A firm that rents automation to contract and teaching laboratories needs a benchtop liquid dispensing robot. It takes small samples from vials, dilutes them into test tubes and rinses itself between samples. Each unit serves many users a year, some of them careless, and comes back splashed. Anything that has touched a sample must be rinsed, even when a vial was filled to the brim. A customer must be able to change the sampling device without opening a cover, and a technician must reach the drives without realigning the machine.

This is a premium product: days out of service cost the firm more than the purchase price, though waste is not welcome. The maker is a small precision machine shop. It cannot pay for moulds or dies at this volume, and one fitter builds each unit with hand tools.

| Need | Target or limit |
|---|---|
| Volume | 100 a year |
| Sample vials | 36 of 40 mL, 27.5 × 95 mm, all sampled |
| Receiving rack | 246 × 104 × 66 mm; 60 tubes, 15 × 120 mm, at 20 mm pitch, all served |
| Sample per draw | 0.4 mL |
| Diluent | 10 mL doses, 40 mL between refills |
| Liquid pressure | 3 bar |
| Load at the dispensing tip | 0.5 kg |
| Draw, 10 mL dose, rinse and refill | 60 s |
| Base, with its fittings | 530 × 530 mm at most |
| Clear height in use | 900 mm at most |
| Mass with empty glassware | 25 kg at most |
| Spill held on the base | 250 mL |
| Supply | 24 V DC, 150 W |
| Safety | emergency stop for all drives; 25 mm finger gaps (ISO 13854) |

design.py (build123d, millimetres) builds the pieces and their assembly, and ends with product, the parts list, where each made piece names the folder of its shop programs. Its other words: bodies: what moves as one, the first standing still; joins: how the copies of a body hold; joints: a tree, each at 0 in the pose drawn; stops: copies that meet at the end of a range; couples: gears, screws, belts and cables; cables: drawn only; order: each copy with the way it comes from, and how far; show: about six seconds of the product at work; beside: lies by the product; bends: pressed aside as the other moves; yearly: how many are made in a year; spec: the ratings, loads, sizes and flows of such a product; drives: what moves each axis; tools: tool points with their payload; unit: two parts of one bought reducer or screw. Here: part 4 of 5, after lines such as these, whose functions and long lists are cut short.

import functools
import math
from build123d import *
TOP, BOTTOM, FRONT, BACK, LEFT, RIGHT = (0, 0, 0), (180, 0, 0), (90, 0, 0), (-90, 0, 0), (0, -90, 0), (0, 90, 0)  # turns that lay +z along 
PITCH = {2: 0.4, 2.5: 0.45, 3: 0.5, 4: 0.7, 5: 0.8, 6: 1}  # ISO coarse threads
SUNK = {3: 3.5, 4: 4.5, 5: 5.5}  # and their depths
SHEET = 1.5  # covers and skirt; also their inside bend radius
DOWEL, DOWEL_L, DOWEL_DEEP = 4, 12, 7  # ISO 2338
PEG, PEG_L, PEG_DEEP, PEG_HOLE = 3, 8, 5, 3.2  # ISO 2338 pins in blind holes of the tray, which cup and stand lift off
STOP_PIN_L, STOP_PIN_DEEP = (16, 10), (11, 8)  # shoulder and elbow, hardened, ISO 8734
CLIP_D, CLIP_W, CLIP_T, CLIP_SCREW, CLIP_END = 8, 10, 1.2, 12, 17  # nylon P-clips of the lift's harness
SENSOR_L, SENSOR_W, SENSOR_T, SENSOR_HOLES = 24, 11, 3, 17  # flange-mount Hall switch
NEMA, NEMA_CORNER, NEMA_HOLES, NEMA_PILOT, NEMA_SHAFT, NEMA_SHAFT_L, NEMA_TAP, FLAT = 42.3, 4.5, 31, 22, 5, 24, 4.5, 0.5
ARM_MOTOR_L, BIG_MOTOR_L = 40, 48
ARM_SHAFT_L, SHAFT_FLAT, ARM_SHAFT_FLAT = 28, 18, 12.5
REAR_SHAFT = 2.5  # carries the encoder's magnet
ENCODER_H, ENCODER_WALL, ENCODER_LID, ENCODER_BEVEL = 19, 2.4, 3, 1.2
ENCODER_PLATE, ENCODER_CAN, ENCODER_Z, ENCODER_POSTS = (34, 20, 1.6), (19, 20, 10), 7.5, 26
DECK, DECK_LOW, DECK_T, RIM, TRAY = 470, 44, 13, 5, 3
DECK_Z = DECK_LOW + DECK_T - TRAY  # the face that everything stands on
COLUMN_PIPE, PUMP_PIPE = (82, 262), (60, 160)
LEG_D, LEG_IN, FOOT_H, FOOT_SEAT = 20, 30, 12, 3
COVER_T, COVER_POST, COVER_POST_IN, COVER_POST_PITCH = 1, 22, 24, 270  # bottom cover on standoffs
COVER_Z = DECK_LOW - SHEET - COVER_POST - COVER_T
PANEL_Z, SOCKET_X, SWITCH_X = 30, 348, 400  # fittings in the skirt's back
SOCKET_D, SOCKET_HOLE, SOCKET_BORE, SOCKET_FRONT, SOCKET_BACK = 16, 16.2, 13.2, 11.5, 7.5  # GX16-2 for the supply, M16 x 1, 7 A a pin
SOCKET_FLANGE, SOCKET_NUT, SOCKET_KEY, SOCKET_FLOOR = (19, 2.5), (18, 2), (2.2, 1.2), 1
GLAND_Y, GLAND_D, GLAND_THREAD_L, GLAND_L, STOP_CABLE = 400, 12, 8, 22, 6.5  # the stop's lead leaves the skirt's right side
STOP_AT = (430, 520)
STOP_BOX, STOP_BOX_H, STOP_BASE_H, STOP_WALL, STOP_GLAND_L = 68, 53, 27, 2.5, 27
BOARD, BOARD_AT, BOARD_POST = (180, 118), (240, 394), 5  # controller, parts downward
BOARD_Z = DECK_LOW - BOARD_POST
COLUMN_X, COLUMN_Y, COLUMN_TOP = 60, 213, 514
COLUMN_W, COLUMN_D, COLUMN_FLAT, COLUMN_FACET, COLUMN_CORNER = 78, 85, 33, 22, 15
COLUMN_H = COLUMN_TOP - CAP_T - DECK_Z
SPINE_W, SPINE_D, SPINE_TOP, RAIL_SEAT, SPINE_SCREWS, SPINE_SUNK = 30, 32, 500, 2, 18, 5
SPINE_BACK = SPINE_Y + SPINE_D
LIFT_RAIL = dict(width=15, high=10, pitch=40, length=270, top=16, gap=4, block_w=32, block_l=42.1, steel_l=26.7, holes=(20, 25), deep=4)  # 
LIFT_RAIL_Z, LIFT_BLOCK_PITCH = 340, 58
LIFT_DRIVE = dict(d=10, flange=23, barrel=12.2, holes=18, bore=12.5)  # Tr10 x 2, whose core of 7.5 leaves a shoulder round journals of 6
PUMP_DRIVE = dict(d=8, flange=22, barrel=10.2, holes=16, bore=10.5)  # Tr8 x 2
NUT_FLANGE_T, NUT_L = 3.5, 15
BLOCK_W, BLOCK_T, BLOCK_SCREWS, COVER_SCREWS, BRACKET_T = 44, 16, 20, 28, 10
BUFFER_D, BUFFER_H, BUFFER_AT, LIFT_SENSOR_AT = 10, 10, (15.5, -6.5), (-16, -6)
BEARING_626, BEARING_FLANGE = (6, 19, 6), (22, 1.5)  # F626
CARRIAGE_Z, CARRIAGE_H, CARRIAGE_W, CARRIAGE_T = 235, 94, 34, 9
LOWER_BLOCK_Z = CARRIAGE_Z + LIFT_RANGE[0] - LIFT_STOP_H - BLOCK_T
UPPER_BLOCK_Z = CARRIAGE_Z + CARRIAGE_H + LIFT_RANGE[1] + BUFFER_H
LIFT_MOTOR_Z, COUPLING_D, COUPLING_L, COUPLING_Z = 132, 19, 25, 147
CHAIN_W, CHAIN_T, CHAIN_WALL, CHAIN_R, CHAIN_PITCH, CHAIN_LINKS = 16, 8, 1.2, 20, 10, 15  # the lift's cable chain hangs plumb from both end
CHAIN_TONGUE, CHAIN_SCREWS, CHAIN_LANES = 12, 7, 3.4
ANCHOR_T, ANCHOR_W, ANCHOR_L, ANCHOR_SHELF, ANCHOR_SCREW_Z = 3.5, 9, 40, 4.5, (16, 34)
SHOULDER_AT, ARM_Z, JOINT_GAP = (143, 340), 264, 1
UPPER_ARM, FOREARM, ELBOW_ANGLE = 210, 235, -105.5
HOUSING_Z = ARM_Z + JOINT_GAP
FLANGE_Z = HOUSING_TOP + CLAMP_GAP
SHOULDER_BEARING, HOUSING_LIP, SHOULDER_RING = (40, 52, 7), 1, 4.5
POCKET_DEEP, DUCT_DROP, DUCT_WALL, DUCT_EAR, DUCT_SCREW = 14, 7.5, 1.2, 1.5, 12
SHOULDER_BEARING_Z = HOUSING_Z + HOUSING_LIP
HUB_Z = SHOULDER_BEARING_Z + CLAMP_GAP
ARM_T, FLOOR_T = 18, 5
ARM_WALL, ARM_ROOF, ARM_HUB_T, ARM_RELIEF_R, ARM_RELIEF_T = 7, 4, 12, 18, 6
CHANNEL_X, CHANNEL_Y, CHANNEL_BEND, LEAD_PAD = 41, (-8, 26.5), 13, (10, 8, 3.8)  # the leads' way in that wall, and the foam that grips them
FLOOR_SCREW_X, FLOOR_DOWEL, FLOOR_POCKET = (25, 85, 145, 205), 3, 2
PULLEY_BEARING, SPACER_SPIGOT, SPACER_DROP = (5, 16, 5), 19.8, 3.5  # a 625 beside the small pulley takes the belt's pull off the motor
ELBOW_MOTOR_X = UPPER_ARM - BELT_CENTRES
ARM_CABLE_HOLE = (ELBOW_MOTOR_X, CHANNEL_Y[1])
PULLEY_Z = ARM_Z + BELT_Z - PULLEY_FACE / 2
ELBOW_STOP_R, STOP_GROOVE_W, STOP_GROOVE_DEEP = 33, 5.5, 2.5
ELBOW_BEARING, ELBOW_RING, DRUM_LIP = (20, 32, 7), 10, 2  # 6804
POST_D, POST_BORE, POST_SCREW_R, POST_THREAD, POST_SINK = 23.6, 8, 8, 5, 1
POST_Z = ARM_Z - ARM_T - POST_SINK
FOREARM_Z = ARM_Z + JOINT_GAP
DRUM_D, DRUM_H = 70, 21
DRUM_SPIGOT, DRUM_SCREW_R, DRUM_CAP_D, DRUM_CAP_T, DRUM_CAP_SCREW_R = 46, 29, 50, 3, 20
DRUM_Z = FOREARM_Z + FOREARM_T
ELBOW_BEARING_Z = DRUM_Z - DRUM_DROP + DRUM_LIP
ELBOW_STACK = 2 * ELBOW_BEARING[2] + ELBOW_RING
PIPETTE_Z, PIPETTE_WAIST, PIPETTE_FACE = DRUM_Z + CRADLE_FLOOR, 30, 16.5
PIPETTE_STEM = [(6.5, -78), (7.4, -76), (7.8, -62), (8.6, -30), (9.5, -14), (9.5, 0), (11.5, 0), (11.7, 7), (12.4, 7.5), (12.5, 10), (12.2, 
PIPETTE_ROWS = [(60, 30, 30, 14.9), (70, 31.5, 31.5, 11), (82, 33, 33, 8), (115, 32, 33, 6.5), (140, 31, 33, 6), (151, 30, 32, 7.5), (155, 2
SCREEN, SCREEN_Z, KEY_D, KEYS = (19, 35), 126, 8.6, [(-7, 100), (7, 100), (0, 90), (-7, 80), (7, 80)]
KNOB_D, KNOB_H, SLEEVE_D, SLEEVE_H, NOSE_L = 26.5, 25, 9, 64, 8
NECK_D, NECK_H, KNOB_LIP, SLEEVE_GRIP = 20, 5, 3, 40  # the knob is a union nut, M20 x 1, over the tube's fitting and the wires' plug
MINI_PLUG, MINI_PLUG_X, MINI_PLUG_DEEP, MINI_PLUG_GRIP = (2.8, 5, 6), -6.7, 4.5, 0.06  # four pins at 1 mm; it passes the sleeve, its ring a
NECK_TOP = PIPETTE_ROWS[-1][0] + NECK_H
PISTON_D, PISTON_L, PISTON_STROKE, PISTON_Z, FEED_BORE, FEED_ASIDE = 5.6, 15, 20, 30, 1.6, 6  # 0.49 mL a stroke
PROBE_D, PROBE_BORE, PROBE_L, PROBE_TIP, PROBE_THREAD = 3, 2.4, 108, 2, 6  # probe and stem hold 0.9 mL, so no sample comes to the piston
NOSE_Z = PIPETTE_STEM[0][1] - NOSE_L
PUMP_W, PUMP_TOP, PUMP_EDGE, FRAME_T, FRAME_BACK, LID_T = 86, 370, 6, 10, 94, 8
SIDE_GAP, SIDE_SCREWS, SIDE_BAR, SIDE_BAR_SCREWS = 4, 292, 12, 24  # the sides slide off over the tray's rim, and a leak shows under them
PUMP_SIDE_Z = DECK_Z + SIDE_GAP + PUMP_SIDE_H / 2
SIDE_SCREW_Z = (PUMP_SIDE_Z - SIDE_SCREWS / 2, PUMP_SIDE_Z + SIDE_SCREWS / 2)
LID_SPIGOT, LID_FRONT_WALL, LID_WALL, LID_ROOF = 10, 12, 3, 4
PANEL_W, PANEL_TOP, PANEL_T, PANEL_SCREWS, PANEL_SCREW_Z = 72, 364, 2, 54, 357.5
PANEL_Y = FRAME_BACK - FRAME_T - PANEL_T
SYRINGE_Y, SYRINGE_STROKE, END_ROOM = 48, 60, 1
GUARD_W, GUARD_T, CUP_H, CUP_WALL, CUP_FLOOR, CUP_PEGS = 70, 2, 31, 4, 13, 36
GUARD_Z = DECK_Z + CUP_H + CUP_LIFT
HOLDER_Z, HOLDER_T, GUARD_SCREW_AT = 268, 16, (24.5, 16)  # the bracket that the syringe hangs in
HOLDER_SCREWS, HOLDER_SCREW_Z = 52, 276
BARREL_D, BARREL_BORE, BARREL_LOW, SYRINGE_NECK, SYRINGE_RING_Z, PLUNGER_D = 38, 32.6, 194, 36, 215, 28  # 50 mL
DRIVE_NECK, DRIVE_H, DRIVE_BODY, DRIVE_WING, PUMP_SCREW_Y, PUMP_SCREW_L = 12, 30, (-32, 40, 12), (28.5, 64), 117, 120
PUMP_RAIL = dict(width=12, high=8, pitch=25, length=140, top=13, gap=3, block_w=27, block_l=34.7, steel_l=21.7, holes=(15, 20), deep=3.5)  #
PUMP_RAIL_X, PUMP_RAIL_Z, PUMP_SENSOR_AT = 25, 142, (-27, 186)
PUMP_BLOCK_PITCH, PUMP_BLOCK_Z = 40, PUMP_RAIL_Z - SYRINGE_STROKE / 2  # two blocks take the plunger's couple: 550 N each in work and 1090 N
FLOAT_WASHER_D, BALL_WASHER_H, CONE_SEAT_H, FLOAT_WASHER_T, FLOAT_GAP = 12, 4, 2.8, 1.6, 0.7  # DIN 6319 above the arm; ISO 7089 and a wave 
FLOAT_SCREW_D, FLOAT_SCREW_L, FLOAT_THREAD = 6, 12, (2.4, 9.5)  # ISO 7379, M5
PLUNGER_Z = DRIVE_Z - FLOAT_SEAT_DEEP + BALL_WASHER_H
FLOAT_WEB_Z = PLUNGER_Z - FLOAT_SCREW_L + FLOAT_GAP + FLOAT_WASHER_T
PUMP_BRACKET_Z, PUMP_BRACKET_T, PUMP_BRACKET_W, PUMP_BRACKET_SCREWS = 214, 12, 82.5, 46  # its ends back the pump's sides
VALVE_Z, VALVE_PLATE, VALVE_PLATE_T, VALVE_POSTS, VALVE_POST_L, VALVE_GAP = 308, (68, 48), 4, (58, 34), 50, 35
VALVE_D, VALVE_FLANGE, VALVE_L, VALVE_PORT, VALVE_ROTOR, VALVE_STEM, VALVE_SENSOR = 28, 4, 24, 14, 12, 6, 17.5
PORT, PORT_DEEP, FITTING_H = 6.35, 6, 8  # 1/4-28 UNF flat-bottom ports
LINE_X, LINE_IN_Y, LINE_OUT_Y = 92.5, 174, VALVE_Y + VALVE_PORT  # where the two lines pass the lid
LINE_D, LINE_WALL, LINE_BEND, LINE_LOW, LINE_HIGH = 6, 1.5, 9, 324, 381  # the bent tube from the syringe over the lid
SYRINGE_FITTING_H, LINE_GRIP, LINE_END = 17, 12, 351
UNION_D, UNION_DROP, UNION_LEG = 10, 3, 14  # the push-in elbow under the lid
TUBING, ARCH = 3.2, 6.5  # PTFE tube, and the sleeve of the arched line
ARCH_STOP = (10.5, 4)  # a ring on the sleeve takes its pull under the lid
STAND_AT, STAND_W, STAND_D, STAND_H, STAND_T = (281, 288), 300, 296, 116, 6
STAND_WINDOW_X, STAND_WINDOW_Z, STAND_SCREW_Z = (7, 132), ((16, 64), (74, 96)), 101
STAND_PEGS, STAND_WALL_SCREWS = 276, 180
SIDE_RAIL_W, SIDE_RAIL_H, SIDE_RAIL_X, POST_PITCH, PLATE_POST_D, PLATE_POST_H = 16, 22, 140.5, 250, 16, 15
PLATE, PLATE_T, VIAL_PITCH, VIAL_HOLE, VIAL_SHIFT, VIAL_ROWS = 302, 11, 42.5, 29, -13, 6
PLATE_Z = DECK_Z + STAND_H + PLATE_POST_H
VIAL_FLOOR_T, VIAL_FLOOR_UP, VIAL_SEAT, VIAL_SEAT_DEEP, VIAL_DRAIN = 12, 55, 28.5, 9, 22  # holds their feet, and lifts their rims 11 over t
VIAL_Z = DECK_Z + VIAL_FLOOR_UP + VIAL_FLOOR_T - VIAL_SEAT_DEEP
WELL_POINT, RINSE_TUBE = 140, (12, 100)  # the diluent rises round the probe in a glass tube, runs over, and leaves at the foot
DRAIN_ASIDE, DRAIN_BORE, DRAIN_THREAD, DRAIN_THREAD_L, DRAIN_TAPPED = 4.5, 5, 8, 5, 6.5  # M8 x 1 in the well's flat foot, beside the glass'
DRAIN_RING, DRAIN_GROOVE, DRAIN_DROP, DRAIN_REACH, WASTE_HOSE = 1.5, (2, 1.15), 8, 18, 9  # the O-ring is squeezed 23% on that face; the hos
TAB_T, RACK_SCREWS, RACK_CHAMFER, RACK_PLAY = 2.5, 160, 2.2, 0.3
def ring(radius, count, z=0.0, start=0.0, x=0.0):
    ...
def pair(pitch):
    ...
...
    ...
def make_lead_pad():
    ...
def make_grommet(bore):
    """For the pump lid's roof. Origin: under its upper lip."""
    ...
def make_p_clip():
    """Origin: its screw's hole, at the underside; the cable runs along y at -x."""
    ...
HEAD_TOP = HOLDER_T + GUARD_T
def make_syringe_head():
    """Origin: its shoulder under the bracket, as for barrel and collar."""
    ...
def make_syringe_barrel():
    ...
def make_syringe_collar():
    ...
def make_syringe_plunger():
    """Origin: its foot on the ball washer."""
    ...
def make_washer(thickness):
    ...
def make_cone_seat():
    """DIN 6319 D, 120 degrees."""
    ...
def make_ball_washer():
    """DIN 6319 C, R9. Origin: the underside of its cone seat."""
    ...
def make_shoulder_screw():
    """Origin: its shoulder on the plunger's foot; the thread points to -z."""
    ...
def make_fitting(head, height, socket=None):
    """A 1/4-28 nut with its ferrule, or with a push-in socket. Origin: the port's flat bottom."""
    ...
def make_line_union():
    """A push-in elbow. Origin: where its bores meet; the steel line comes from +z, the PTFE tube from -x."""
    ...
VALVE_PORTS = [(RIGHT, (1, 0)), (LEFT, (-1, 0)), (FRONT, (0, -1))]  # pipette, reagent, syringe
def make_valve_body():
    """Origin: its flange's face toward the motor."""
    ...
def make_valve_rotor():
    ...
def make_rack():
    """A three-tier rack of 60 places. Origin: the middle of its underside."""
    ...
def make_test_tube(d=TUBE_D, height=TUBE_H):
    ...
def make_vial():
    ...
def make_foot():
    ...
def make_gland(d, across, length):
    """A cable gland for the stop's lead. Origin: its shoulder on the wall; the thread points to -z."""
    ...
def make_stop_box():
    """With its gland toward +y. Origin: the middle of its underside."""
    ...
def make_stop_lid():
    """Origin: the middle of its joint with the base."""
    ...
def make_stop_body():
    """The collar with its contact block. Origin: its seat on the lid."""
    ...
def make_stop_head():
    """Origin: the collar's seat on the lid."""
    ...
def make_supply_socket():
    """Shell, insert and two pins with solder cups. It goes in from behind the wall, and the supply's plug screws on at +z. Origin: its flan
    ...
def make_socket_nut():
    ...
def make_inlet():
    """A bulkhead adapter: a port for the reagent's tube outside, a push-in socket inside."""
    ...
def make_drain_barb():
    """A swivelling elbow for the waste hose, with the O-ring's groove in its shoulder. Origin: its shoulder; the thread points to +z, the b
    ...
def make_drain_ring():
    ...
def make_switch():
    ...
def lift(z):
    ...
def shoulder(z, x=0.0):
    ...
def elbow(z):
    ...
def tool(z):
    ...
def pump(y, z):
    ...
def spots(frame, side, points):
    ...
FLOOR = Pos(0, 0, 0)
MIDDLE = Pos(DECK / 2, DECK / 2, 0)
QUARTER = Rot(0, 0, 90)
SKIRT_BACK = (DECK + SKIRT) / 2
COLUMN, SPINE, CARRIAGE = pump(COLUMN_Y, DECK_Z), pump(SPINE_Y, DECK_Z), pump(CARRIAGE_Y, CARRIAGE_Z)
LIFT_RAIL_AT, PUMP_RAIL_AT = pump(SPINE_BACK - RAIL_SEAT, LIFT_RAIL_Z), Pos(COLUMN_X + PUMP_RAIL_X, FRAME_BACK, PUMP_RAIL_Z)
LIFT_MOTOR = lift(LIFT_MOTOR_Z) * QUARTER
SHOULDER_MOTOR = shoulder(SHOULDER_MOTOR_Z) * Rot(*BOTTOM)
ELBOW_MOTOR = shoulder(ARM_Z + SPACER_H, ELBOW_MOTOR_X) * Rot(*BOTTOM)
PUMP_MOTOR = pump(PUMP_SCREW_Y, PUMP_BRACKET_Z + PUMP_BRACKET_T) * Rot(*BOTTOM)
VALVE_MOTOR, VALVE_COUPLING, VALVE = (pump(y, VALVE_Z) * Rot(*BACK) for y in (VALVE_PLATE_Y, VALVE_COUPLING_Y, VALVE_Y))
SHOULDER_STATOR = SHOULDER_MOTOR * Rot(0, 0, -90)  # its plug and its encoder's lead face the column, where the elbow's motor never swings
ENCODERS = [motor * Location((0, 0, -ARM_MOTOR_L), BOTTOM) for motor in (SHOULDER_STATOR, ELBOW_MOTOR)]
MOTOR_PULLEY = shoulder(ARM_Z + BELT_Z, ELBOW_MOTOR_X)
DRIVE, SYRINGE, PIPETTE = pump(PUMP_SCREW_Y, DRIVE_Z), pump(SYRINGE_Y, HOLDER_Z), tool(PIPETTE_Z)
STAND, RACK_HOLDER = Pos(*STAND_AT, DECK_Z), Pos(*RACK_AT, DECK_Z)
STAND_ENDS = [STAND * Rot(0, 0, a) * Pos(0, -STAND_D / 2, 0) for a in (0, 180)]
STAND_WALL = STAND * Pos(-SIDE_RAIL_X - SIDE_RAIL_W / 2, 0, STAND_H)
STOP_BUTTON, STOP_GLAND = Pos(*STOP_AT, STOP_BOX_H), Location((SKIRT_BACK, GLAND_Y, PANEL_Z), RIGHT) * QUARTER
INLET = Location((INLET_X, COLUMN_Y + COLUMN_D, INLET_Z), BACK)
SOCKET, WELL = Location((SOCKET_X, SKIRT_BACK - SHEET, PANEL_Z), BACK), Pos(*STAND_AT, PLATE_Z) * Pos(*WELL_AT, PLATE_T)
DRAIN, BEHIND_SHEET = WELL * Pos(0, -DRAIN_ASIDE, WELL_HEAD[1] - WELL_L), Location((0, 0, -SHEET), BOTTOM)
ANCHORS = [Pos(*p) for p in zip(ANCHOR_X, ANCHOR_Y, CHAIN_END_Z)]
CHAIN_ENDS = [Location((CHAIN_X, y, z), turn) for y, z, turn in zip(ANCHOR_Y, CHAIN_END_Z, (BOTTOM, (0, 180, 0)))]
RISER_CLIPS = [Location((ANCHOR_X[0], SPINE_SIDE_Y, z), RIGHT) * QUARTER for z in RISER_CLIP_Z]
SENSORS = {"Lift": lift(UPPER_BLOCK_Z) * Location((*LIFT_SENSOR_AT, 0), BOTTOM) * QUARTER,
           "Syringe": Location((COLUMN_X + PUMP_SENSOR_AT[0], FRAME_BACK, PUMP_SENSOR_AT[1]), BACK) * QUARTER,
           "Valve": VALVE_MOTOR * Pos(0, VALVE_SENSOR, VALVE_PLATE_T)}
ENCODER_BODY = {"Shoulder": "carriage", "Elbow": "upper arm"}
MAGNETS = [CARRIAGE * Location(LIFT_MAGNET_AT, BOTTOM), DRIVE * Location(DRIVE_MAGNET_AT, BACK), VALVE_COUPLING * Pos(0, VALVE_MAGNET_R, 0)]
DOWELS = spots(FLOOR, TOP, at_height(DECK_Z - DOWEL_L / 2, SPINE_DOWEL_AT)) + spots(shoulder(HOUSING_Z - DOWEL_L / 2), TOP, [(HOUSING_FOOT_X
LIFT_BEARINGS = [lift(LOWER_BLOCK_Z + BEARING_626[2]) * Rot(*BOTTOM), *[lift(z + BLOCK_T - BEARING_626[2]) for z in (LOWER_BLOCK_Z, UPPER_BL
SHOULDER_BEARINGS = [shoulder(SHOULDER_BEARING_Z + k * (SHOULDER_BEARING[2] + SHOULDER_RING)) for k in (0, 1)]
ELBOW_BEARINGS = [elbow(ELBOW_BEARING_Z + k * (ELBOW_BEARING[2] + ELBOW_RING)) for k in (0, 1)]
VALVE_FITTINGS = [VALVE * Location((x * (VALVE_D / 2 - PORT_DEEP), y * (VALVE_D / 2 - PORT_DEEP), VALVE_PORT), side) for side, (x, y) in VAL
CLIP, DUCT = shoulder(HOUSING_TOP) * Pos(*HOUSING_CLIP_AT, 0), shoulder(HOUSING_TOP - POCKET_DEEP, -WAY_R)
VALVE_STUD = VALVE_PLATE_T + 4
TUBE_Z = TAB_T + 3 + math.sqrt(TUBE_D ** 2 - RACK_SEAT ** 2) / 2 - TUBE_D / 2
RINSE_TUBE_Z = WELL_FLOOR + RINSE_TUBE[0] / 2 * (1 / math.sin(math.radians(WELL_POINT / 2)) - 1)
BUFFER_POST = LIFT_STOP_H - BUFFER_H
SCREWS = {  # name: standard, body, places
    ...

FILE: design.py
    "Plunger carriage screw": ("ISO4762 M3x25", "plunger", spots(DRIVE, BACK, [(x, DRIVE_BODY[2], z) for x, z in DRIVE_SCREW_AT])),
    "Pump nut screw": ("ISO4762 M3x10", "plunger", spots(DRIVE, TOP, ring(PUMP_DRIVE["holes"] / 2, 4, NUT_FLANGE_T, 45))),
    "Pump bracket screw": ("ISO4762 M5x16", "base", spots(pump(FRAME_BACK - FRAME_T, PUMP_BRACKET_Z), FRONT, [(x, SUNK[5], PUMP_BRACKET_T / 2) for x in pair(PUMP_BRACKET_SCREWS)])),
    "Pump motor screw": ("ISO4762 M3x16", "base", spots(PUMP_MOTOR, TOP, square(NEMA_HOLES, PUMP_BRACKET_T))),
    "Syringe bracket screw": ("ISO4762 M5x16", "base", spots(pump(FRAME_BACK, HOLDER_SCREW_Z), BACK, [(x, -SUNK[5], 0) for x in pair(HOLDER_SCREWS)])),
    "Panel screw": ("ISO7380 M4x20", "base", spots(pump(PANEL_Y, PANEL_SCREW_Z), FRONT, [(x, 0, 0) for x in pair(PANEL_SCREWS)])),
    "Guard screw": ("ISO7380 M3x6", "base", spots(SYRINGE, TOP, [(x, GUARD_SCREW_AT[1], HOLDER_T + GUARD_T) for x in pair(2 * GUARD_SCREW_AT[0])])),
    "Side bar screw": ("ISO4762 M4x20", "base", spots(pump(FRAME_BACK, SIDE_SCREW_Z[0]), BACK, [(x, SIDE_BAR, 0) for x in pair(SIDE_BAR_SCREWS)])),
    "Pump side screw": ("ISO7380 M3x8", "base", [pump(FRAME_BACK, z) * Location((x, SIDE_BAR / 2, 0), side) for side, x in zip((LEFT, RIGHT), pair(PUMP_W)) for z in SIDE_SCREW_Z]),
    "Valve plate screw": ("ISO4762 M3x8", "base", spots(VALVE_MOTOR, TOP, at_height(VALVE_PLATE_T, VALVE_POST_AT))),
    "Valve screw": ("ISO4762 M3x8", "base", spots(VALVE, TOP, square(NEMA_HOLES, VALVE_FLANGE))),
    "Valve set screw": ("ISO4026 M4x6", "valve rotor", spots(VALVE_COUPLING, BACK, [(0, d / 2 - FLAT + 6, z) for d, z in zip((NEMA_SHAFT, VALVE_STEM), VALVE_SET_SCREWS)])),
    "Stand end screw": ("ISO10642 M4x12", "base", [p for end in STAND_ENDS for p in spots(end, FRONT, [(x, 0, STAND_SCREW_Z) for x in pair(2 * SIDE_RAIL_X)])]),
    "Stand wall screw": ("ISO7380 M3x8", "base", spots(STAND_WALL, LEFT, [(-SHEET, y, -SIDE_RAIL_H / 2) for y in pair(STAND_WALL_SCREWS)])),
    "Vial plate screw": ("ISO10642 M4x35", "base", spots(Pos(*STAND_AT, PLATE_Z), TOP, at_height(PLATE_T, PLATE_POST_AT))),
    "Vial floor screw": ("ISO4762 M3x16", "base", spots(FLOOR, TOP, at_height(DECK_Z + VIAL_FLOOR_UP + VIAL_FLOOR_T, VIAL_FLOOR_SCREW_AT))),
    "Rack holder screw": ("ISO10642 M3x8", "base", spots(FLOOR, TOP, at_height(DECK_Z + TAB_T, RACK_SCREW_AT))),
    "Clip screw": ("ISO7380 M4x10", "carriage", [CLIP * Pos(0, 0, 2 * CLIP_T + 0.2)]),
    "Riser clip screw": ("ISO7380 M4x10", "base", [clip * Pos(0, 0, 2 * CLIP_T + 0.2) for clip in RISER_CLIPS]),
    "Duct screw": ("ISO7380 M3x6", "carriage", [DUCT * Pos(-DUCT_SCREW, 0, DUCT_EAR)]),
    **{f"{end} anchor screw": ("ISO7380 M3x10", body, spots(FLOOR, RIGHT, [(x + ANCHOR_T, y, z) for y, z in holes])) for end, body, x, holes in zip(("Fixed", "Moving"), ("base", "carriage"), ANCHOR_X, ANCHOR_SCREW_AT)},
    **{f"{end} chain screw": ("TAPPING 2.2x6.5", body, spots(at, BACK, [(x, CHAIN_WALL, -CHAIN_TONGUE / 2) for x in pair(CHAIN_SCREWS)])) for end, body, at in zip(("Fixed", "Moving"), ("base", "carriage"), CHAIN_ENDS)},
    **{f"{axis} sensor screw": ("ISO7380 M3x6", "base", spots(at, TOP, [(x, 0, SENSOR_T) for x in pair(SENSOR_HOLES)])) for axis, at in SENSORS.items()},
    **{f"{axis} encoder screw": ("TAPPING 2.2x6.5", ENCODER_BODY[axis], spots(at, TOP, [(x, 0, ENCODER_Z + ENCODER_PLATE[2]) for x in pair(ENCODER_POSTS)])) for axis, at in zip(ENCODER_BODY, ENCODERS)},
    **{f"{axis} lid screw": ("ISO10642 M3x25", ENCODER_BODY[axis], spots(at, TOP, square(NEMA_HOLES, ENCODER_H + ENCODER_LID))) for axis, at in zip(ENCODER_BODY, ENCODERS)},
}


def screws(name):
    return each(SCREWS[name][2], make_screw(SCREWS[name][0]))


def each(places, piece):
    return [place * piece for place in places]


if __name__ == "__main__":
    assembly = Compound(children=[
        Pos(0, 0, DECK_LOW) * make_deck(),  # Deck-1
        *each(spots(FLOOR, TOP, at_height(DECK_Z, (COLUMN_PIPE, PUMP_PIPE))), make_standpipe()),  # Standpipe
        *each(spots(FLOOR, TOP, at_height(DECK_Z - PEG_DEEP, CUP_PEG_AT + STAND_PEG_AT)), make_dowel(PEG, PEG_L)),  # Tray pin
        MIDDLE * Pos(0, 0, DECK_LOW) * make_skirt(),  # Skirt-1
        MIDDLE * Pos(0, 0, COVER_Z) * make_bottom_cover(),  # Bottom cover-1
        *each(spots(FLOOR, TOP, at_height(FOOT_H, LEG_AT)), make_leg()),  # Leg
        *each(spots(FLOOR, TOP, at_height(FOOT_H, LEG_AT)), make_foot()),  # Foot
        *each(spots(MIDDLE, BOTTOM, at_height(DECK_LOW - SHEET, COVER_POST_AT)), make_standoff(COVER_POST)),  # Cover standoff
        *each(spots(FLOOR, BOTTOM, at_height(DECK_LOW, BOARD_POST_AT)), make_standoff(BOARD_POST)),  # Board standoff
        Location((*BOARD_AT, BOARD_Z), (0, 180, 0)) * make_controller_board(),  # Controller board-1
        Pos(*STOP_AT, 0) * make_stop_box(),  # Stop box-1
        Pos(*STOP_AT, STOP_BASE_H) * make_stop_lid(),  # Stop box lid-1
        STOP_BUTTON * make_stop_body(),  # Stop button body-1
        STOP_BUTTON * make_stop_head(),  # Stop button head-1
        STOP_GLAND * make_gland(GLAND_D, 15, GLAND_L),  # Stop lead gland-1
        STOP_GLAND * BEHIND_SHEET * make_nut(GLAND_D, 18, 5),  # Gland nut-1
        SOCKET * make_supply_socket(),  # Supply socket-1
        SOCKET * Pos(0, 0, SHEET) * make_socket_nut(),  # Socket nut-1
        INLET * make_inlet(),  # Reagent inlet-1
        INLET * BEHIND_SHEET * make_nut(8, 13, 4),  # Panel nut-1
        Location((SWITCH_X, SKIRT_BACK, PANEL_Z), BACK) * make_switch(),  # Power switch-1

        SPINE * make_spine(),  # Spine-1
        COLUMN * make_column_face(),  # Column face-1
        *each(spots(pump(COLUMN_Y, 0), FRONT, [(x, 0, z) for x, z in FACE_SCREW_AT]), make_keeper()),  # Keeper
        COLUMN * make_left_column_cover(),  # Left column cover-1
        COLUMN * make_right_column_cover(),  # Right column cover-1
        pump(COLUMN_Y + COLUMN_D - SHEET, 0) * make_brush(-1),  # Left brush-1
        pump(COLUMN_Y + COLUMN_D - SHEET, 0) * make_brush(1),  # Right brush-1
        ANCHORS[0] * make_chain_anchor(),  # Chain anchor-1
        ANCHORS[1] * make_carriage_anchor(),  # Carriage anchor-1
        *each(CHAIN_ENDS, make_chain_end()),  # Chain end
        COLUMN * Pos(0, 0, COLUMN_H) * make_column_cap(),  # Column cap-1
        LIFT_RAIL_AT * make_rail(LIFT_RAIL),  # Lift rail-1
        *each([pump(SPINE_BACK - RAIL_SEAT, CARRIAGE_Z + CARRIAGE_H / 2 + z) for z in pair(LIFT_BLOCK_PITCH)], make_rail_block(LIFT_RAIL)),  # Lift rail block
        CARRIAGE * make_lift_carriage(),  # Lift carriage-1
        *each([lift(LOWER_BLOCK_Z), lift(UPPER_BLOCK_Z)], make_screw_block()),  # Screw block
        *each(LIFT_BEARINGS, make_bearing_ring(BEARING_626, False)),  # Lift bearing inner
        *each(LIFT_BEARINGS, make_bearing_ring(BEARING_626, True, BEARING_FLANGE)),  # Lift bearing outer
        lift(LOWER_BLOCK_Z + BEARING_626[2]) * make_lift_spacer(),  # Lift spacer-1
        lift(LOWER_BLOCK_Z + BLOCK_T) * Pos(*BUFFER_AT) * make_standoff(BUFFER_POST, 8, 4),  # Buffer standoff-1
        *each([lift(LOWER_BLOCK_Z + BLOCK_T) * Pos(*BUFFER_AT, BUFFER_POST), lift(UPPER_BLOCK_Z) * Location((*BUFFER_AT, 0), BOTTOM)], make_buffer()),  # Buffer
        lift(LOWER_BLOCK_Z + BLOCK_T) * QUARTER * make_lift_screw(),  # Lift screw-1
        lift(CARRIAGE_Z + CARRIAGE_H) * make_screw_nut(LIFT_DRIVE),  # Lift nut-1
        lift(LOWER_BLOCK_Z - 3) * make_nut(6, 10, 3),  # Lift locknut-1
        lift(COUPLING_Z) * QUARTER * make_beam_coupling(),  # Beam coupling-1
        lift(LIFT_MOTOR_Z) * make_lift_motor_bracket(),  # Lift motor bracket-1
        *each([LIFT_MOTOR, VALVE_MOTOR], make_motor_body(BIG_MOTOR_L)),  # Long motor stator
        *each([LIFT_MOTOR, VALVE_MOTOR], make_motor_shaft()),  # Long motor rotor

        shoulder(HOUSING_Z) * make_shoulder_housing(),  # Shoulder housing-1
        shoulder(FLANGE_Z) * make_shoulder_flange(),  # Shoulder flange-1
        DUCT * make_lead_duct(),  # Lead duct-1
        *each([CLIP, *RISER_CLIPS], make_p_clip()),  # Harness clip
        *each(spots(shoulder(HOUSING_Z + STOP_PIN_DEEP[0] - 1 - STOP_PIN_L[0]), TOP, SHOULDER_PIN_AT), make_dowel(DOWEL, STOP_PIN_L[0])),  # Shoulder stop pin
        shoulder(HUB_Z) * make_shoulder_hub(),  # Shoulder hub-1
        *each(SHOULDER_BEARINGS, make_bearing_ring(SHOULDER_BEARING, False)),  # Shoulder bearing inner
        *each(SHOULDER_BEARINGS, make_bearing_ring(SHOULDER_BEARING, True)),  # Shoulder bearing outer
        shoulder(SHOULDER_BEARING_Z + SHOULDER_BEARING[2]) * make_shoulder_ring(),  # Shoulder ring-1
        shoulder(SHOULDER_BEARING_Z + SHOULDER_BEARING[2]) * make_shoulder_spacer(),  # Shoulder spacer-1
        shoulder(FLANGE_Z) * make_circular_spline(),  # Circular spline-1
        shoulder(FLANGE_Z) * make_flexspline(),  # Flexspline-1
        shoulder(FLANGE_Z) * make_wave_generator(),  # Wave generator-1
        *each([SHOULDER_STATOR, ELBOW_MOTOR], make_motor_body(ARM_MOTOR_L, rear_shaft=True)),  # Arm motor stator
        *each([SHOULDER_MOTOR, ELBOW_MOTOR], make_motor_shaft(-ARM_MOTOR_L - REAR_SHAFT, ARM_SHAFT_L, ARM_SHAFT_FLAT)),  # Arm motor rotor
        *each([at * Pos(0, 0, REAR_SHAFT) for at in ENCODERS], make_magnet(2.5)),  # Encoder magnet
        *each(ENCODERS, make_encoder_housing()),  # Encoder housing
        *each([at * Pos(0, 0, ENCODER_Z) for at in ENCODERS], make_encoder()),  # Encoder
        *each([at * Pos(0, 0, ENCODER_H) for at in ENCODERS], make_encoder_lid()),  # Encoder lid

        shoulder(ARM_Z) * make_upper_arm(),  # Upper arm-1
        shoulder(ARM_Z - ARM_T) * make_arm_floor(),  # Arm floor-1
        *each(spots(shoulder(ARM_Z - ARM_T), TOP, at_height(-4, FLOOR_DOWEL_AT)), make_dowel(FLOOR_DOWEL, 8)),  # Floor dowel
        *each(spots(shoulder(ARM_Z - ARM_T, ELBOW_MOTOR_X), BOTTOM, square(NEMA_HOLES, -FLOOR_T)), make_hole_plug(FLOOR_T - FLOOR_POCKET)),  # Hole plug
        shoulder(ARM_Z) * Pos(*ARM_CABLE_HOLE, 0) * make_oval_grommet(),  # Arm grommet-1
        shoulder(ARM_Z - ARM_HUB_T) * Pos(CHANNEL_X, sum(CHANNEL_Y) / 2) * QUARTER * make_lead_pad(),  # Lead pad-1
        shoulder(ARM_Z, ELBOW_MOTOR_X) * make_motor_spacer(),  # Motor spacer-1
        shoulder(ARM_Z - SPACER_DROP, ELBOW_MOTOR_X) * make_bearing_ring(PULLEY_BEARING, False),  # Pulley bearing inner-1
        shoulder(ARM_Z - SPACER_DROP, ELBOW_MOTOR_X) * make_bearing_ring(PULLEY_BEARING, True),  # Pulley bearing outer-1
        MOTOR_PULLEY * make_motor_pulley(),  # Motor pulley-1
        MOTOR_PULLEY * make_belt(),  # Belt-1
        shoulder(POST_Z, UPPER_ARM) * make_elbow_post(),  # Elbow post-1
        elbow(ELBOW_BEARING_Z + ELBOW_STACK) * make_locknut(),  # Elbow locknut-1
        *each(ELBOW_BEARINGS, make_bearing_ring(ELBOW_BEARING, False)),  # Elbow bearing inner
        *each(ELBOW_BEARINGS, make_bearing_ring(ELBOW_BEARING, True)),  # Elbow bearing outer
        elbow(ELBOW_BEARING_Z + ELBOW_BEARING[2]) * make_elbow_ring(),  # Elbow ring-1
        elbow(ELBOW_BEARING_Z + ELBOW_BEARING[2]) * make_elbow_spacer(),  # Elbow spacer-1
        elbow(PULLEY_Z) * make_elbow_pulley(),  # Elbow pulley-1
        elbow(DRUM_Z) * make_elbow_drum(),  # Elbow drum-1
        elbow(DRUM_Z + DRUM_H - DRUM_CAP_T) * make_elbow_cap(),  # Elbow cap-1
        elbow(FOREARM_Z) * make_forearm(),  # Forearm-1
        elbow(FOREARM_Z) * Pos(ELBOW_STOP_R, 0, STOP_PIN_DEEP[1] - 1 - STOP_PIN_L[1]) * make_dowel(DOWEL, STOP_PIN_L[1]),  # Elbow stop pin-1

        tool(DRUM_Z) * make_cradle(),  # Cradle-1
        PIPETTE * make_pipette_body(),  # Pipette body-1

        PIPETTE * Pos(0, 0, PISTON_Z) * make_dowel(PISTON_D, PISTON_L),  # Pipette piston-1
        PIPETTE * Location((PIPETTE_FACE - 2.5, 0, SCREEN_Z), RIGHT) * make_pipette_screen(),  # Pipette screen-1
        *each(spots(PIPETTE, RIGHT, [(PIPETTE_FACE - 2.5, y, z) for y, z in KEYS]), make_pipette_key()),  # Pipette key
        PIPETTE * Pos(0, 0, PIPETTE_ROWS[-1][0]) * make_pipette_knob(),  # Pipette knob-1
        PIPETTE * Pos(0, 0, PIPETTE_STEM[0][1]) * make_pipette_nose(),  # Pipette nose-1
        PIPETTE * Pos(0, 0, NOSE_Z) * make_probe(),  # Probe-1
        PIPETTE * Pos(0, 0, PIPETTE_ROWS[-1][0] + KNOB_H) * make_line_sleeve(),  # Pipette strain relief-1
        PIPETTE * Pos(0, 0, NECK_TOP - PORT_DEEP) * make_fitting(8, FITTING_H),  # Pipette fitting-1
        PIPETTE * Pos(MINI_PLUG_X, 0, NECK_TOP - MINI_PLUG_DEEP) * make_pipette_plug(),  # Pipette plug-1

        pump(FRAME_BACK, DECK_Z) * make_pump_frame(),  # Pump frame-1
        pump(PANEL_Y, DECK_Z) * make_pump_panel(),  # Pump panel-1
        *each([pump(FRAME_BACK, PUMP_SIDE_Z) * Rot(0, a, 0) for a in (0, 180)], make_pump_side()),  # Pump side
        pump(FRAME_BACK, SIDE_SCREW_Z[0]) * make_side_bar(),  # Side bar-1
        pump(FRAME_BACK, PUMP_TOP - LID_T) * make_pump_lid(),  # Pump lid-1
        Pos(LINE_X, LINE_IN_Y, PUMP_TOP) * make_grommet(LINE_D - 0.3),  # Line grommet-1
        Pos(LINE_X, LINE_OUT_Y, PUMP_TOP) * make_grommet(ARCH - 0.3),  # Sleeve grommet-1
        Pos(LINE_X, LINE_OUT_Y, PUMP_TOP - LID_ROOF - 1.5 - ARCH_STOP[1]) * spacer_ring(ARCH_STOP[0], ARCH, ARCH_STOP[1]),  # Sleeve ring-1
        Pos(LINE_X, LINE_IN_Y, LINE_END - UNION_DROP) * make_line_union(),  # Line union-1
        PUMP_RAIL_AT * make_rail(PUMP_RAIL),  # Pump rail-1
        *each([Pos(COLUMN_X + PUMP_RAIL_X, FRAME_BACK, PUMP_BLOCK_Z + z) for z in pair(PUMP_BLOCK_PITCH)], make_rail_block(PUMP_RAIL)),  # Pump rail block
        DRIVE * make_plunger_carriage(),  # Plunger carriage-1
        pump(PUMP_SCREW_Y, PUMP_BRACKET_Z) * make_pump_bracket(),  # Pump bracket-1
        PUMP_MOTOR * make_motor_body(BIG_MOTOR_L, PUMP_DRIVE["d"]),  # Pump motor stator-1
        PUMP_MOTOR * make_pump_screw(),  # Pump motor rotor-1
        DRIVE * make_screw_nut(PUMP_DRIVE),  # Pump nut-1
        SYRINGE * make_syringe_bracket(),  # Syringe bracket-1
        SYRINGE * make_syringe_head(),  # Syringe head-1
        SYRINGE * make_syringe_barrel(),  # Syringe barrel-1
        SYRINGE * make_syringe_collar(),  # Syringe collar-1
        pump(SYRINGE_Y, PLUNGER_Z) * make_syringe_plunger(),  # Syringe plunger-1
        pump(SYRINGE_Y, PLUNGER_Z - BALL_WASHER_H) * make_ball_washer(),  # Ball washer-1
        pump(SYRINGE_Y, PLUNGER_Z - BALL_WASHER_H) * make_cone_seat(),  # Cone seat-1
        pump(SYRINGE_Y, FLOAT_WEB_Z - FLOAT_WASHER_T) * make_washer(FLOAT_WASHER_T),  # Plunger washer-1
        pump(SYRINGE_Y, PLUNGER_Z - FLOAT_SCREW_L) * make_washer(0.5),  # Plunger wave washer-1
        pump(SYRINGE_Y, PLUNGER_Z) * Rot(*BOTTOM) * make_shoulder_screw(),  # Plunger screw-1
        SYRINGE * Pos(0, 0, HEAD_TOP - PORT_DEEP) * make_fitting(11, SYRINGE_FITTING_H, LINE_D - 0.08),  # Syringe fitting-1
        FLOOR * make_syringe_line(),  # Syringe line-1
        pump(SYRINGE_Y, GUARD_Z) * make_guard(),  # Guard-1
        SYRINGE * Pos(0, 0, HOLDER_T) * make_guard_lid(),  # Guard lid-1
        pump(SYRINGE_Y, DECK_Z) * make_drip_cup(),  # Drip cup-1
        *each(spots(pump(FRAME_BACK, VALVE_Z), BACK, [(x, 0, z) for x, z in VALVE_POST_AT]), make_standoff(VALVE_POST_L)),  # Valve plate standoff
        VALVE_MOTOR * make_valve_plate(),  # Valve plate-1
        *each(spots(VALVE_MOTOR, TOP, square(NEMA_HOLES, VALVE_PLATE_T)), make_standoff(VALVE_GAP, VALVE_STUD)),  # Valve standoff
        VALVE_COUPLING * make_valve_coupling(),  # Valve coupling-1
        VALVE * make_valve_body(),  # Valve body-1
        VALVE * make_valve_rotor(),  # Valve rotor-1
        *each(VALVE_FITTINGS, make_fitting(8, FITTING_H)),  # Valve fitting

        *each(STAND_ENDS, make_stand_end()),  # Stand end
        *each([STAND * Pos(x, 0, STAND_H) for x in pair(2 * SIDE_RAIL_X)], make_side_rail()),  # Side rail
        STAND_WALL * make_stand_wall(),  # Stand wall-1
        *each(spots(STAND, TOP, at_height(STAND_H, PLATE_POST_AT)), make_plate_post()),  # Plate post
        Pos(*STAND_AT, PLATE_Z) * make_vial_plate(),  # Vial plate-1
        STAND * Pos(0, VIAL_SHIFT, VIAL_FLOOR_UP) * make_vial_floor(),  # Vial floor-1
        *each(spots(FLOOR, TOP, at_height(DECK_Z, VIAL_FLOOR_SCREW_AT)), make_standoff(VIAL_FLOOR_UP)),  # Floor spacer
        *each(spots(FLOOR, TOP, at_height(VIAL_Z, VIAL_AT, *STAND_AT)), make_vial()),  # Vial
        WELL * make_rinse_well(),  # Rinse well-1
        WELL * Pos(0, 0, RINSE_TUBE_Z) * make_test_tube(*RINSE_TUBE),  # Rinse tube-1
        DRAIN * make_drain_barb(),  # Drain barb-1
        DRAIN * Pos(0, 0, -DRAIN_GROOVE[1] / 2) * make_drain_ring(),  # Drain O-ring-1
        RACK_HOLDER * make_rack_holder(),  # Rack holder-1
        RACK_HOLDER * Pos(0, 0, TAB_T) * make_rack(),  # Tube rack-1
        *each(spots(RACK_HOLDER, TOP, at_height(TUBE_Z, TUBE_AT)), make_test_tube()),  # Test tube

        *each(SENSORS.values(), make_home_sensor()),  # Home sensor
        *each(MAGNETS, make_magnet()),  # Home magnet
        *each(DOWELS, make_dowel(DOWEL, DOWEL_L)),  # Dowel
        *screws("Foot screw"),  # Foot screw
        *screws("Bottom cover screw"),  # Bottom cover screw
        *screws("Board screw"),  # Board screw
        *screws("Spine screw"),  # Spine screw
        *screws("Lift rail screw"),  # Lift rail screw
        *screws("Lift carriage screw"),  # Lift carriage screw
        *screws("Lift nut screw"),  # Lift nut screw
        *screws("Block screw"),  # Block screw
        *screws("Lift motor screw"),  # Lift motor screw
        *screws("Lift set screw"),  # Lift set screw
        *screws("Face screw"),  # Face screw
        *screws("Column cover screw"),  # Column cover screw
        *screws("Tongue screw"),  # Tongue screw
        *screws("Flange screw"),  # Flange screw
        *screws("Shoulder motor screw"),  # Shoulder motor screw
        *screws("Spline screw"),  # Spline screw
        *screws("Flexspline screw"),  # Flexspline screw
        *screws("Wave generator set screw"),  # Wave generator set screw
        *screws("Hub screw"),  # Hub screw
        *screws("Elbow motor screw"),  # Elbow motor screw
        *screws("Pulley set screw"),  # Pulley set screw
        *screws("Arm floor screw"),  # Arm floor screw
        *screws("Post screw"),  # Post screw
        *screws("Drum screw"),  # Drum screw
        *screws("Pulley screw"),  # Pulley screw
        *screws("Elbow cap screw"),  # Elbow cap screw
        *screws("Cradle screw"),  # Cradle screw
        *screws("Pipette set screw"),  # Pipette set screw
        *screws("Frame screw"),  # Frame screw
        *screws("Pump rail screw"),  # Pump rail screw
        *screws("Plunger carriage screw"),  # Plunger carriage screw
        *screws("Pump nut screw"),  # Pump nut screw
        *screws("Pump bracket screw"),  # Pump bracket screw
        *screws("Pump motor screw"),  # Pump motor screw
        *screws("Syringe bracket screw"),  # Syringe bracket screw
        *screws("Panel screw"),  # Panel screw
        *screws("Guard screw"),  # Guard screw
        *screws("Side bar screw"),  # Side bar screw
        *screws("Pump side screw"),  # Pump side screw
        *screws("Valve plate screw"),  # Valve plate screw
        *screws("Valve screw"),  # Valve screw
        *screws("Valve set screw"),  # Valve set screw
        *screws("Stand end screw"),  # Stand end screw
        *screws("Stand wall screw"),  # Stand wall screw
        *screws("Vial plate screw"),  # Vial plate screw
        *screws("Vial floor screw"),  # Vial floor screw
        *screws("Rack holder screw"),  # Rack holder screw
        *screws("Clip screw"),  # Clip screw
        *screws("Riser clip screw"),  # Riser clip screw
        *screws("Duct screw"),  # Duct screw
        *screws("Fixed anchor screw"),  # Fixed anchor screw
        *screws("Moving anchor screw"),  # Moving anchor screw
        *screws("Fixed chain screw"),  # Fixed chain screw
        *screws("Moving chain screw"),  # Moving chain screw
        *screws("Lift sensor screw"),  # Lift sensor screw
        *screws("Syringe sensor screw"),  # Syringe sensor screw
        *screws("Valve sensor screw"),  # Valve sensor screw
        *screws("Shoulder encoder screw"),  # Shoulder encoder screw
        *screws("Elbow encoder screw"),  # Elbow encoder screw
        *screws("Shoulder lid screw"),  # Shoulder lid screw
        *screws("Elbow lid screw"),  # Elbow lid screw
    ])


# ================================================================ the product's lists
UP, DOWN, FORE, AFT, WEST, EAST = (0, 0, 1), (0, 0, -1), (0, -1, 0), (0, 1, 0), (-1, 0, 0), (1, 0, 0)
ALUMINIUM, SHEET_ALUMINIUM, STAINLESS = "aluminium 6061-T6", "aluminium 5052-H32", "stainless steel 304"
WHITE, GREY, BLACK, SILVER = "#d9d9d6 paint", "#a3a3a5 paint", "#1d1d1f anodised aluminium", "anodised aluminium"


def xyz(place):
    return [round(v, 3) for v in place.position]


def some(name, *numbers):
    return [f"{name}-{n}" for n in numbers]


def all_of(name, count):
    return some(name, *range(1, count + 1))


def made(name, material, finish, *threads):
    return {name: {"folder": name.lower().replace(" ", "_"), "material": material, "finish": finish, **({"threads": list(threads)} if threads else {})}}


def bought(what, material, finish, grams, threads=(), **more):
    return {"bought": what, "material": material, "finish": finish, "grams": grams, **({"threads": list(threads)} if threads else {}), **more}


def thread(d, start, way, length, male=False, pitch=None):
    return {"male": male, "d": d, "pitch": pitch or PITCH[d], "from": list(start), "to": [a + length * b for a, b in zip(start, way)]}


def motor_threads(length):
    return [thread(3, p, way, NEMA_TAP) for z, way in ((0, DOWN), (-length, UP)) for p in square(NEMA_HOLES, z)]


def block_threads(rail):
    return [thread(3, p, FORE, rail["deep"]) for p in block_holes(rail, rail["top"])]


def standoff(length, stud=6, m=3, material="brass C360", finish="nickel"):
    return bought(f"hexagon standoff M{m} x {length} + {stud}, male and female", material, finish, round({3: 0.2, 4: 0.3}[m] * length + 0.3, 1),
                  [thread(m, (0, 0, 0), DOWN, stud, True), thread(m, (0, 0, length), DOWN, standoff_thread(length, m))])


def stop_pin(length):
    return bought(f"hardened dowel pin {DOWEL} m6 x {length}, steel, ISO 8734", "hardened steel, 60 HRC", "ground steel", length / 10)


def port(start, way, male=False):
    return thread(PORT, start, way, PORT_DEEP, male, 25.4 / 28)


ARM_MOTOR = "stepper motor NEMA 17 x 40, dual shaft, 28 long in front, M3 holes at both ends, 0.42 N m, 1.7 A"
LONG_MOTOR = "stepper motor NEMA 17 x 48, 0.55 N m, 2 A"
SCREW_MOTOR = "lead screw stepper motor NEMA 17 x 48, Tr8 x 2 cut to 120, with nut, 0.55 N m, 2 A"
LEAD_SCREW = "lead screw Tr10 x 2 with machined ends and bronze nut"
REDUCER = "strain wave reducer set, size 11, 50:1, 3.5 N m, wave generator with Oldham hub"
LIFT_GUIDE, PUMP_GUIDE = "miniature profile rail 15 x 270 with two blocks", "miniature profile rail 12 x 140 with two blocks"
THIN_BEARING, FLANGED_BEARING = "ball bearing 6808-2RS, 40 x 52 x 7", "flanged ball bearing F626-2RS, 6 x 19 x 6, flange 22"
PIPETTE_UNIT = "electronic diluter pipette 500 uL with piston actuator, liquid-filled, one flushed passage, 5 V 2 W"
SYRINGE_UNIT = "gas-tight glass syringe 50 mL with PTFE piston"
VALVE_UNIT = "three-port rotary valve, PTFE and PEEK, 1/4-28"
STOP_UNIT = "emergency stop station 68 x 68 with cable gland, 40 mm head, twist release, 1 NC, 24 V 5 A"
BOOT_UNIT, BALL_SEAT_UNIT = "strain relief boot for a 6.5 mm sleeve, with captive union nut M20 x 1", "spherical washer with conical seat 6.4, DIN 6319 C and D"

PIECES = {
    **made("Deck", ALUMINIUM, WHITE), **made("Skirt", SHEET_ALUMINIUM, WHITE), **made("Bottom cover", SHEET_ALUMINIUM, "aluminium"), **made("Leg", ALUMINIUM, "aluminium"),
    **made("Controller board", "FR4", "green"), **made("Standpipe", ALUMINIUM, SILVER),
    **made("Spine", ALUMINIUM, "aluminium"), **made("Column face", SHEET_ALUMINIUM, GREY), **made("Column cap", ALUMINIUM, WHITE),
    **made("Left column cover", SHEET_ALUMINIUM, WHITE), **made("Right column cover", SHEET_ALUMINIUM, WHITE), **made("Keeper", ALUMINIUM, "aluminium"),
    **made("Lift carriage", ALUMINIUM, SILVER), **made("Screw block", ALUMINIUM, "aluminium"), **made("Lift motor bracket", ALUMINIUM, "aluminium"),
    **made("Lift spacer", "stainless steel 303", "stainless steel"), **made("Shoulder spacer", ALUMINIUM, "aluminium"),
    **made("Chain anchor", "ASA", "#1d1d1f plastic"), **made("Carriage anchor", "ASA", "#1d1d1f plastic"), **made("Lead duct", "ASA", "#1d1d1f plastic"),
    **made("Shoulder housing", ALUMINIUM, SILVER), **made("Shoulder flange", ALUMINIUM, SILVER), **made("Shoulder hub", "stainless steel 303", "stainless steel"), **made("Shoulder ring", ALUMINIUM, "aluminium"),
    **made("Encoder housing", "ASA", "#1d1d1f plastic"), **made("Encoder lid", SHEET_ALUMINIUM, "#b0b0b3 anodised aluminium"),
    **made("Upper arm", ALUMINIUM, SILVER), **made("Arm floor", ALUMINIUM, SILVER), **made("Motor spacer", ALUMINIUM, SILVER),
    **made("Elbow post", "stainless steel 303", "stainless steel", thread(ELBOW_BEARING[0], (0, 0, ELBOW_BEARING_Z - POST_Z + ELBOW_STACK), UP, POST_THREAD, True, 1)),
    **made("Elbow ring", ALUMINIUM, "aluminium"), **made("Elbow spacer", ALUMINIUM, "aluminium"), **made("Elbow drum", ALUMINIUM, SILVER), **made("Elbow cap", ALUMINIUM, SILVER),
    **made("Forearm", ALUMINIUM, SILVER), **made("Cradle", ALUMINIUM, BLACK),
    **made("Pump frame", ALUMINIUM, WHITE), **made("Pump panel", SHEET_ALUMINIUM, BLACK), **made("Pump side", SHEET_ALUMINIUM, WHITE), **made("Pump lid", ALUMINIUM, WHITE),
    **made("Plunger carriage", ALUMINIUM, SILVER), **made("Pump bracket", ALUMINIUM, "aluminium"), **made("Side bar", ALUMINIUM, "aluminium"),
    **made("Syringe bracket", ALUMINIUM, "#4a4a4d anodised aluminium", thread(SYRINGE_NECK, (0, 0, 0), UP, HOLDER_T, pitch=1.5)),
    **made("Guard", "acrylic", "clear"), **made("Guard lid", "acrylic", "clear"), **made("Drip cup", "acetal (POM)", "#d9d9d6 plastic"),
    **made("Valve plate", SHEET_ALUMINIUM, "aluminium"), **made("Valve coupling", ALUMINIUM, "aluminium"), **made("Syringe line", "stainless steel 316", "stainless steel"),
    **made("Stand end", ALUMINIUM, SILVER), **made("Side rail", ALUMINIUM, SILVER), **made("Stand wall", SHEET_ALUMINIUM, SILVER), **made("Plate post", ALUMINIUM, SILVER),
    **made("Vial plate", ALUMINIUM, "#4e4e51 anodised aluminium"), **made("Vial floor", "HDPE", "#d9d9d6 plastic"), **made("Rack holder", STAINLESS, "stainless steel"),
    **made("Rinse well", "acetal (POM)", "#1d1d1f plastic"),

    "Arm motor stator": bought(ARM_MOTOR, "steel", "#1d1d1f paint", 275, motor_threads(ARM_MOTOR_L)),
    "Arm motor rotor": bought(ARM_MOTOR, "steel", "steel", 10),
    "Long motor stator": bought(LONG_MOTOR, "steel", "#1d1d1f paint", 365, motor_threads(BIG_MOTOR_L)),
    "Long motor rotor": bought(LONG_MOTOR, "steel", "steel", 5),
    "Pump motor stator": bought(SCREW_MOTOR, "steel", "#1d1d1f paint", 365, motor_threads(BIG_MOTOR_L)),
    "Pump motor rotor": bought(SCREW_MOTOR, STAINLESS, "stainless steel", 46),
    "Pump nut": bought(SCREW_MOTOR, "phosphor bronze", "bronze", 12),
    "Lift screw": bought(LEAD_SCREW, STAINLESS, "stainless steel", 165, [thread(6, (0, 0, -BLOCK_T + 1), DOWN, 7, True, 0.75)]),
    "Lift nut": bought(LEAD_SCREW, "phosphor bronze", "bronze", 13),
    "Beam coupling": bought("beam coupling 19 x 25, bores 5 and 5", ALUMINIUM, "aluminium", 16, [thread(4, (0, COUPLING_D / 2, z), FORE, 7) for z in COUPLING_SET_SCREWS]),
    "Lift rail": bought(LIFT_GUIDE, "stainless steel 420", "stainless steel", 280),
    "Lift rail block": bought(LIFT_GUIDE, "stainless steel 420", "stainless steel", 59, block_threads(LIFT_RAIL)),
    "Pump rail": bought(PUMP_GUIDE, "stainless steel 420", "stainless steel", 91),
    "Pump rail block": bought(PUMP_GUIDE, "stainless steel 420", "stainless steel", 34, block_threads(PUMP_RAIL)),
    "Circular spline": bought(REDUCER, "steel", "steel", 23),
    "Flexspline": bought(REDUCER, "steel", "steel", 12),
    "Wave generator": bought(REDUCER, "steel", "steel", 18, [thread(2, (0, -WAVE_HUB / 2, WAVE_SET_SCREW), AFT, 3.8), thread(2, (WAVE_HUB / 2, 0, WAVE_SET_SCREW), WEST, 3.8)]),
    "Lift bearing inner": bought(FLANGED_BEARING, "bearing steel 100Cr6", "steel", 2), "Lift bearing outer": bought(FLANGED_BEARING, "bearing steel 100Cr6", "steel", 7),
    "Elbow bearing inner": {"bought": "BEARING 6804"}, "Elbow bearing outer": {"bought": "BEARING 6804"},
    "Pulley bearing inner": {"bought": "BEARING 625"}, "Pulley bearing outer": {"bought": "BEARING 625"},
    "Shoulder bearing inner": bought(THIN_BEARING, "bearing steel 100Cr6", "steel", 12), "Shoulder bearing outer": bought(THIN_BEARING, "bearing steel 100Cr6", "steel", 21),
    "Lift locknut": {"bought": "ISO4035 M6x0.75"},
    "Elbow locknut": bought("slotted round locknut M20 x 1", STAINLESS, "stainless steel", 8, [thread(20, (0, 0, 0), UP, 4.5, pitch=1)]),
    "Motor pulley": bought("timing pulley HTD 3M, 16 teeth, bore 5", ALUMINIUM, "aluminium", 6, [thread(3, (0, -6, 0), AFT, 3.5)]),
    "Elbow pulley": bought("timing pulley HTD 3M, 60 teeth, hobbed, ordered with bore and four holes", ALUMINIUM, "aluminium", 68),
    "Belt": bought("timing belt HTD 399-3M-9", "rubber CR", "black rubber", 9, flexible=True),
    "Buffer": bought("rubber buffer 10 x 10 with M4 stud", "rubber NR", "black rubber", 2, [thread(4, (0, 0, 0), DOWN, 8, True)]),
    "Foot": bought("rubber foot 20 x 12 with moulded-in steel washer", "rubber NBR", "black rubber", 5),
    "Home sensor": bought("Hall switch, flange mount, 5 V, open collector", "PBT-GF30", "black plastic", 3),
    "Home magnet": {"bought": "MAGNET 6x3"},
    "Encoder magnet": bought("diametric magnet 6 x 2.5", "steel", "nickel", 0.5),
    "Encoder": bought("absolute multi-turn magnetic kit encoder, no battery, SSI, 3.3 V", "PBT-GF30", "black plastic", 9),
    "Chain end": bought(f"cable chain {CHAIN_W} x {CHAIN_T}, R{CHAIN_R}, {CHAIN_LINKS} links with opening crossbars and two end links", "PA6", "black plastic", 0.8),
    **{f"{side} brush": bought("strip brush, self-adhesive 6 x 3 back, nylon bristles 7 long", "PA6", "black plastic", 7, flexible=True) for side in ("Left", "Right")},
    "Floor spacer": standoff(VIAL_FLOOR_UP, material="stainless steel 303", finish="stainless steel"),
    "Tray pin": {"bought": "ISO2338 3x8", "finish": "stainless steel"}, "Buffer standoff": standoff(BUFFER_POST, 8, 4),
    "Dowel": {"bought": "ISO2338 4x12"}, "Floor dowel": {"bought": "ISO2338 3x8"}, "Shoulder stop pin": stop_pin(STOP_PIN_L[0]), "Elbow stop pin": stop_pin(STOP_PIN_L[1]),
    "Cover standoff": standoff(COVER_POST), "Board standoff": standoff(BOARD_POST), "Valve plate standoff": standoff(VALVE_POST_L), "Valve standoff": standoff(VALVE_GAP, VALVE_STUD),
    "Stop box": bought(STOP_UNIT, "ABS", "grey plastic", 70), "Stop box lid": bought(STOP_UNIT, "ABS", "yellow plastic", 40),
    "Stop button body": bought(STOP_UNIT, "PA6", "black plastic", 24), "Stop button head": bought(STOP_UNIT, "PA6", "red plastic", 14),
    "Stop lead gland": {"bought": "GLAND M12"}, "Gland nut": bought("gland locknut M12 x 1.5", "PA6", "grey plastic", 1, [thread(GLAND_D, (0, 0, 0), UP, 5, pitch=1.5)]),
    "Supply socket": bought("GX16-2 panel socket, keyed, 2 pins, 125 V, 7 A", "zinc", "nickel", 11.7, [thread(SOCKET_D, (0, 0, 0), UP, SOCKET_FRONT, True, 1)]),
    "Socket nut": bought("thin nut M16 x 1, 18 across flats", "brass C360", "nickel", 1.4, [thread(SOCKET_D, (0, 0, 0), UP, SOCKET_NUT[1], pitch=1)]),
    "Power switch": {"bought": "SWITCH rocker"}, "Panel nut": {"bought": "ISO4035 M8x1"},
    "Reagent inlet": bought("bulkhead adapter, 1/4-28 port to push-in 3.2 mm tube, M8 x 1 body", "PP", "#d8cdb4 plastic", 2, [thread(8, (0, 0, 0), DOWN, 10, True, 1), port((0, 0, 8), DOWN)]),
    "Pipette body": bought(PIPETTE_UNIT, "PP", "#ececea plastic", 134, [thread(NECK_D, (0, 0, NECK_TOP), DOWN, NECK_H, True, 1), port((0, 0, NECK_TOP), DOWN)]),
    "Pipette piston": bought(PIPETTE_UNIT, "stainless steel 316", "stainless steel", 3),
    "Pipette screen": bought(PIPETTE_UNIT, "PC", "#101012 plastic", 3), "Pipette key": bought(PIPETTE_UNIT, "PC", "#bdbdbf plastic", 0.3),
    "Pipette nose": bought(PIPETTE_UNIT, "PP", "#c9c9c9 plastic", 0.5, [thread(4, (0, 0, -NOSE_L), UP, PROBE_THREAD, pitch=0.5)]),
    "Pipette knob": bought(BOOT_UNIT, "PP", "#b4b4b6 plastic", 5, [thread(NECK_D, (0, 0, 0), UP, NECK_H + 2, pitch=1)]), "Pipette strain relief": bought(BOOT_UNIT, "PP", "#d6d0c4 plastic", 2),
    "Pipette fitting": bought("flangeless tube fitting 1/4-28, short", "PP", "#d8cdb4 plastic", 1, [port((0, 0, 0), UP, True)]),
    "Pipette plug": bought("keyed crimp plug, 4 pins at 1 mm, 50 V 1 A", "PBT-GF30", "white plastic", 0.1),
    "Probe": bought("sample probe 3 x 108, tapered tip, M4 x 0.5", "stainless steel 316", "stainless steel", 2.6, [thread(4, (0, 0, 0), UP, PROBE_THREAD, True, 0.5)]),
    "Drain barb": bought("swivelling hose elbow M8 x 1 with O-ring groove, for 6 mm hose", "PP", "#d9d9d6 plastic", 1.2, [thread(DRAIN_THREAD, (0, 0, 0), UP, DRAIN_THREAD_L, True, 1)]),
    "Drain O-ring": {"bought": "ORING 8x1.5", "material": "rubber EPDM"},
    "Rinse tube": bought("test tube 12 x 100", "glass", "clear", 8),
    "Syringe head": bought(SYRINGE_UNIT, "PTFE", "#b9b9bb plastic", 35, [thread(SYRINGE_NECK, (0, 0, 0), UP, HEAD_TOP, True, 1.5), port((0, 0, HEAD_TOP), DOWN)]),
    "Syringe barrel": bought(SYRINGE_UNIT, "glass", "clear", 48), "Syringe collar": bought(SYRINGE_UNIT, "stainless steel 316", "stainless steel", 55),
    "Syringe plunger": bought(SYRINGE_UNIT, "PTFE", "#e6e2da plastic", 100, [thread(5, (0, 0, 0), UP, 14)]),
    "Plunger screw": bought("shoulder screw 6 x 12, M5, ISO 7379, stainless", STAINLESS, "stainless steel", 6.4, [thread(5, (0, 0, -FLOAT_THREAD[0]), DOWN, FLOAT_THREAD[1] - FLOAT_THREAD[0], True)]),
    "Ball washer": bought(BALL_SEAT_UNIT, "stainless steel 303", "stainless steel", 1), "Cone seat": bought(BALL_SEAT_UNIT, "stainless steel 303", "stainless steel", 1.3),
    "Plunger washer": {"bought": "ISO7089 M6", "finish": "stainless steel"}, "Plunger wave washer": {"bought": "DIN137 M6", "finish": "stainless steel"},
    "Syringe fitting": bought("push-in tube fitting 1/4-28, for 6 mm tube, FKM seal", "stainless steel 316", "stainless steel", 9, [port((0, 0, 0), UP, True)]),
    "Line union": bought("push-in reducing elbow, 6 to 3.2 mm tube, FKM seals", "PP", "#d9d9d6 plastic", 2),
    "Valve fitting": bought("flangeless tube fitting 1/4-28, short", "PP", "#d8cdb4 plastic", 1, [port((0, 0, 0), UP, True)]),
    "Valve body": bought(VALVE_UNIT, "PTFE", "#d8cdb4 plastic", 45, [port((x * VALVE_D / 2, y * VALVE_D / 2, VALVE_PORT), (-x, -y, 0)) for _, (x, y) in VALVE_PORTS]),
    "Valve rotor": bought(VALVE_UNIT, "PTFE", "white plastic", 8),
    "Arm grommet": bought("split oval grommet 17 x 6.5 for a 4 mm wall", "rubber EPDM", "#d9d9d6 rubber", 0.6),
    "Lead pad": bought("self-adhesive foam pad 10 x 8 x 4", "foam", "black foam", 0.1),
    "Hole plug": bought("snap-in plug for an 8 mm hole in a 3 mm wall", "PA6", "#d9d9d6 plastic", 0.2),
    "Line grommet": bought("grommet 9 x 5.7 for a 4 mm wall", "rubber EPDM", "#d9d9d6 rubber", 0.3),
    "Sleeve grommet": bought("grommet 9 x 6.2 for a 4 mm wall", "rubber EPDM", "#d9d9d6 rubber", 0.3),
    "Sleeve ring": bought("crimp ring for a 6.5 mm sleeve", ALUMINIUM, "aluminium", 0.6),
    "Harness clip": bought("nylon P-clip 8 mm, 10 wide, M4, black", "PA6", "black plastic", 0.75, flexible=True),
    "Tube rack": bought("test tube rack, 5 x 12 places", "PP", "#e4e4e2 plastic", 160, prop=True),
    "Test tube": bought("test tube 15 x 120", "glass", "clear", 12, prop=True),
    "Vial": bought("sample vial 40 mL, 27.5 x 95", "glass", "clear", 22, prop=True),
    **{name: {"bought": standard, **({"finish": "stainless steel"} if standard.startswith("ISO7380") or name.endswith(("lid screw", "Valve set screw", "Vial floor screw", "Rack holder screw", "Side bar screw")) else {})} for name, (standard, _, _) in SCREWS.items()},
}
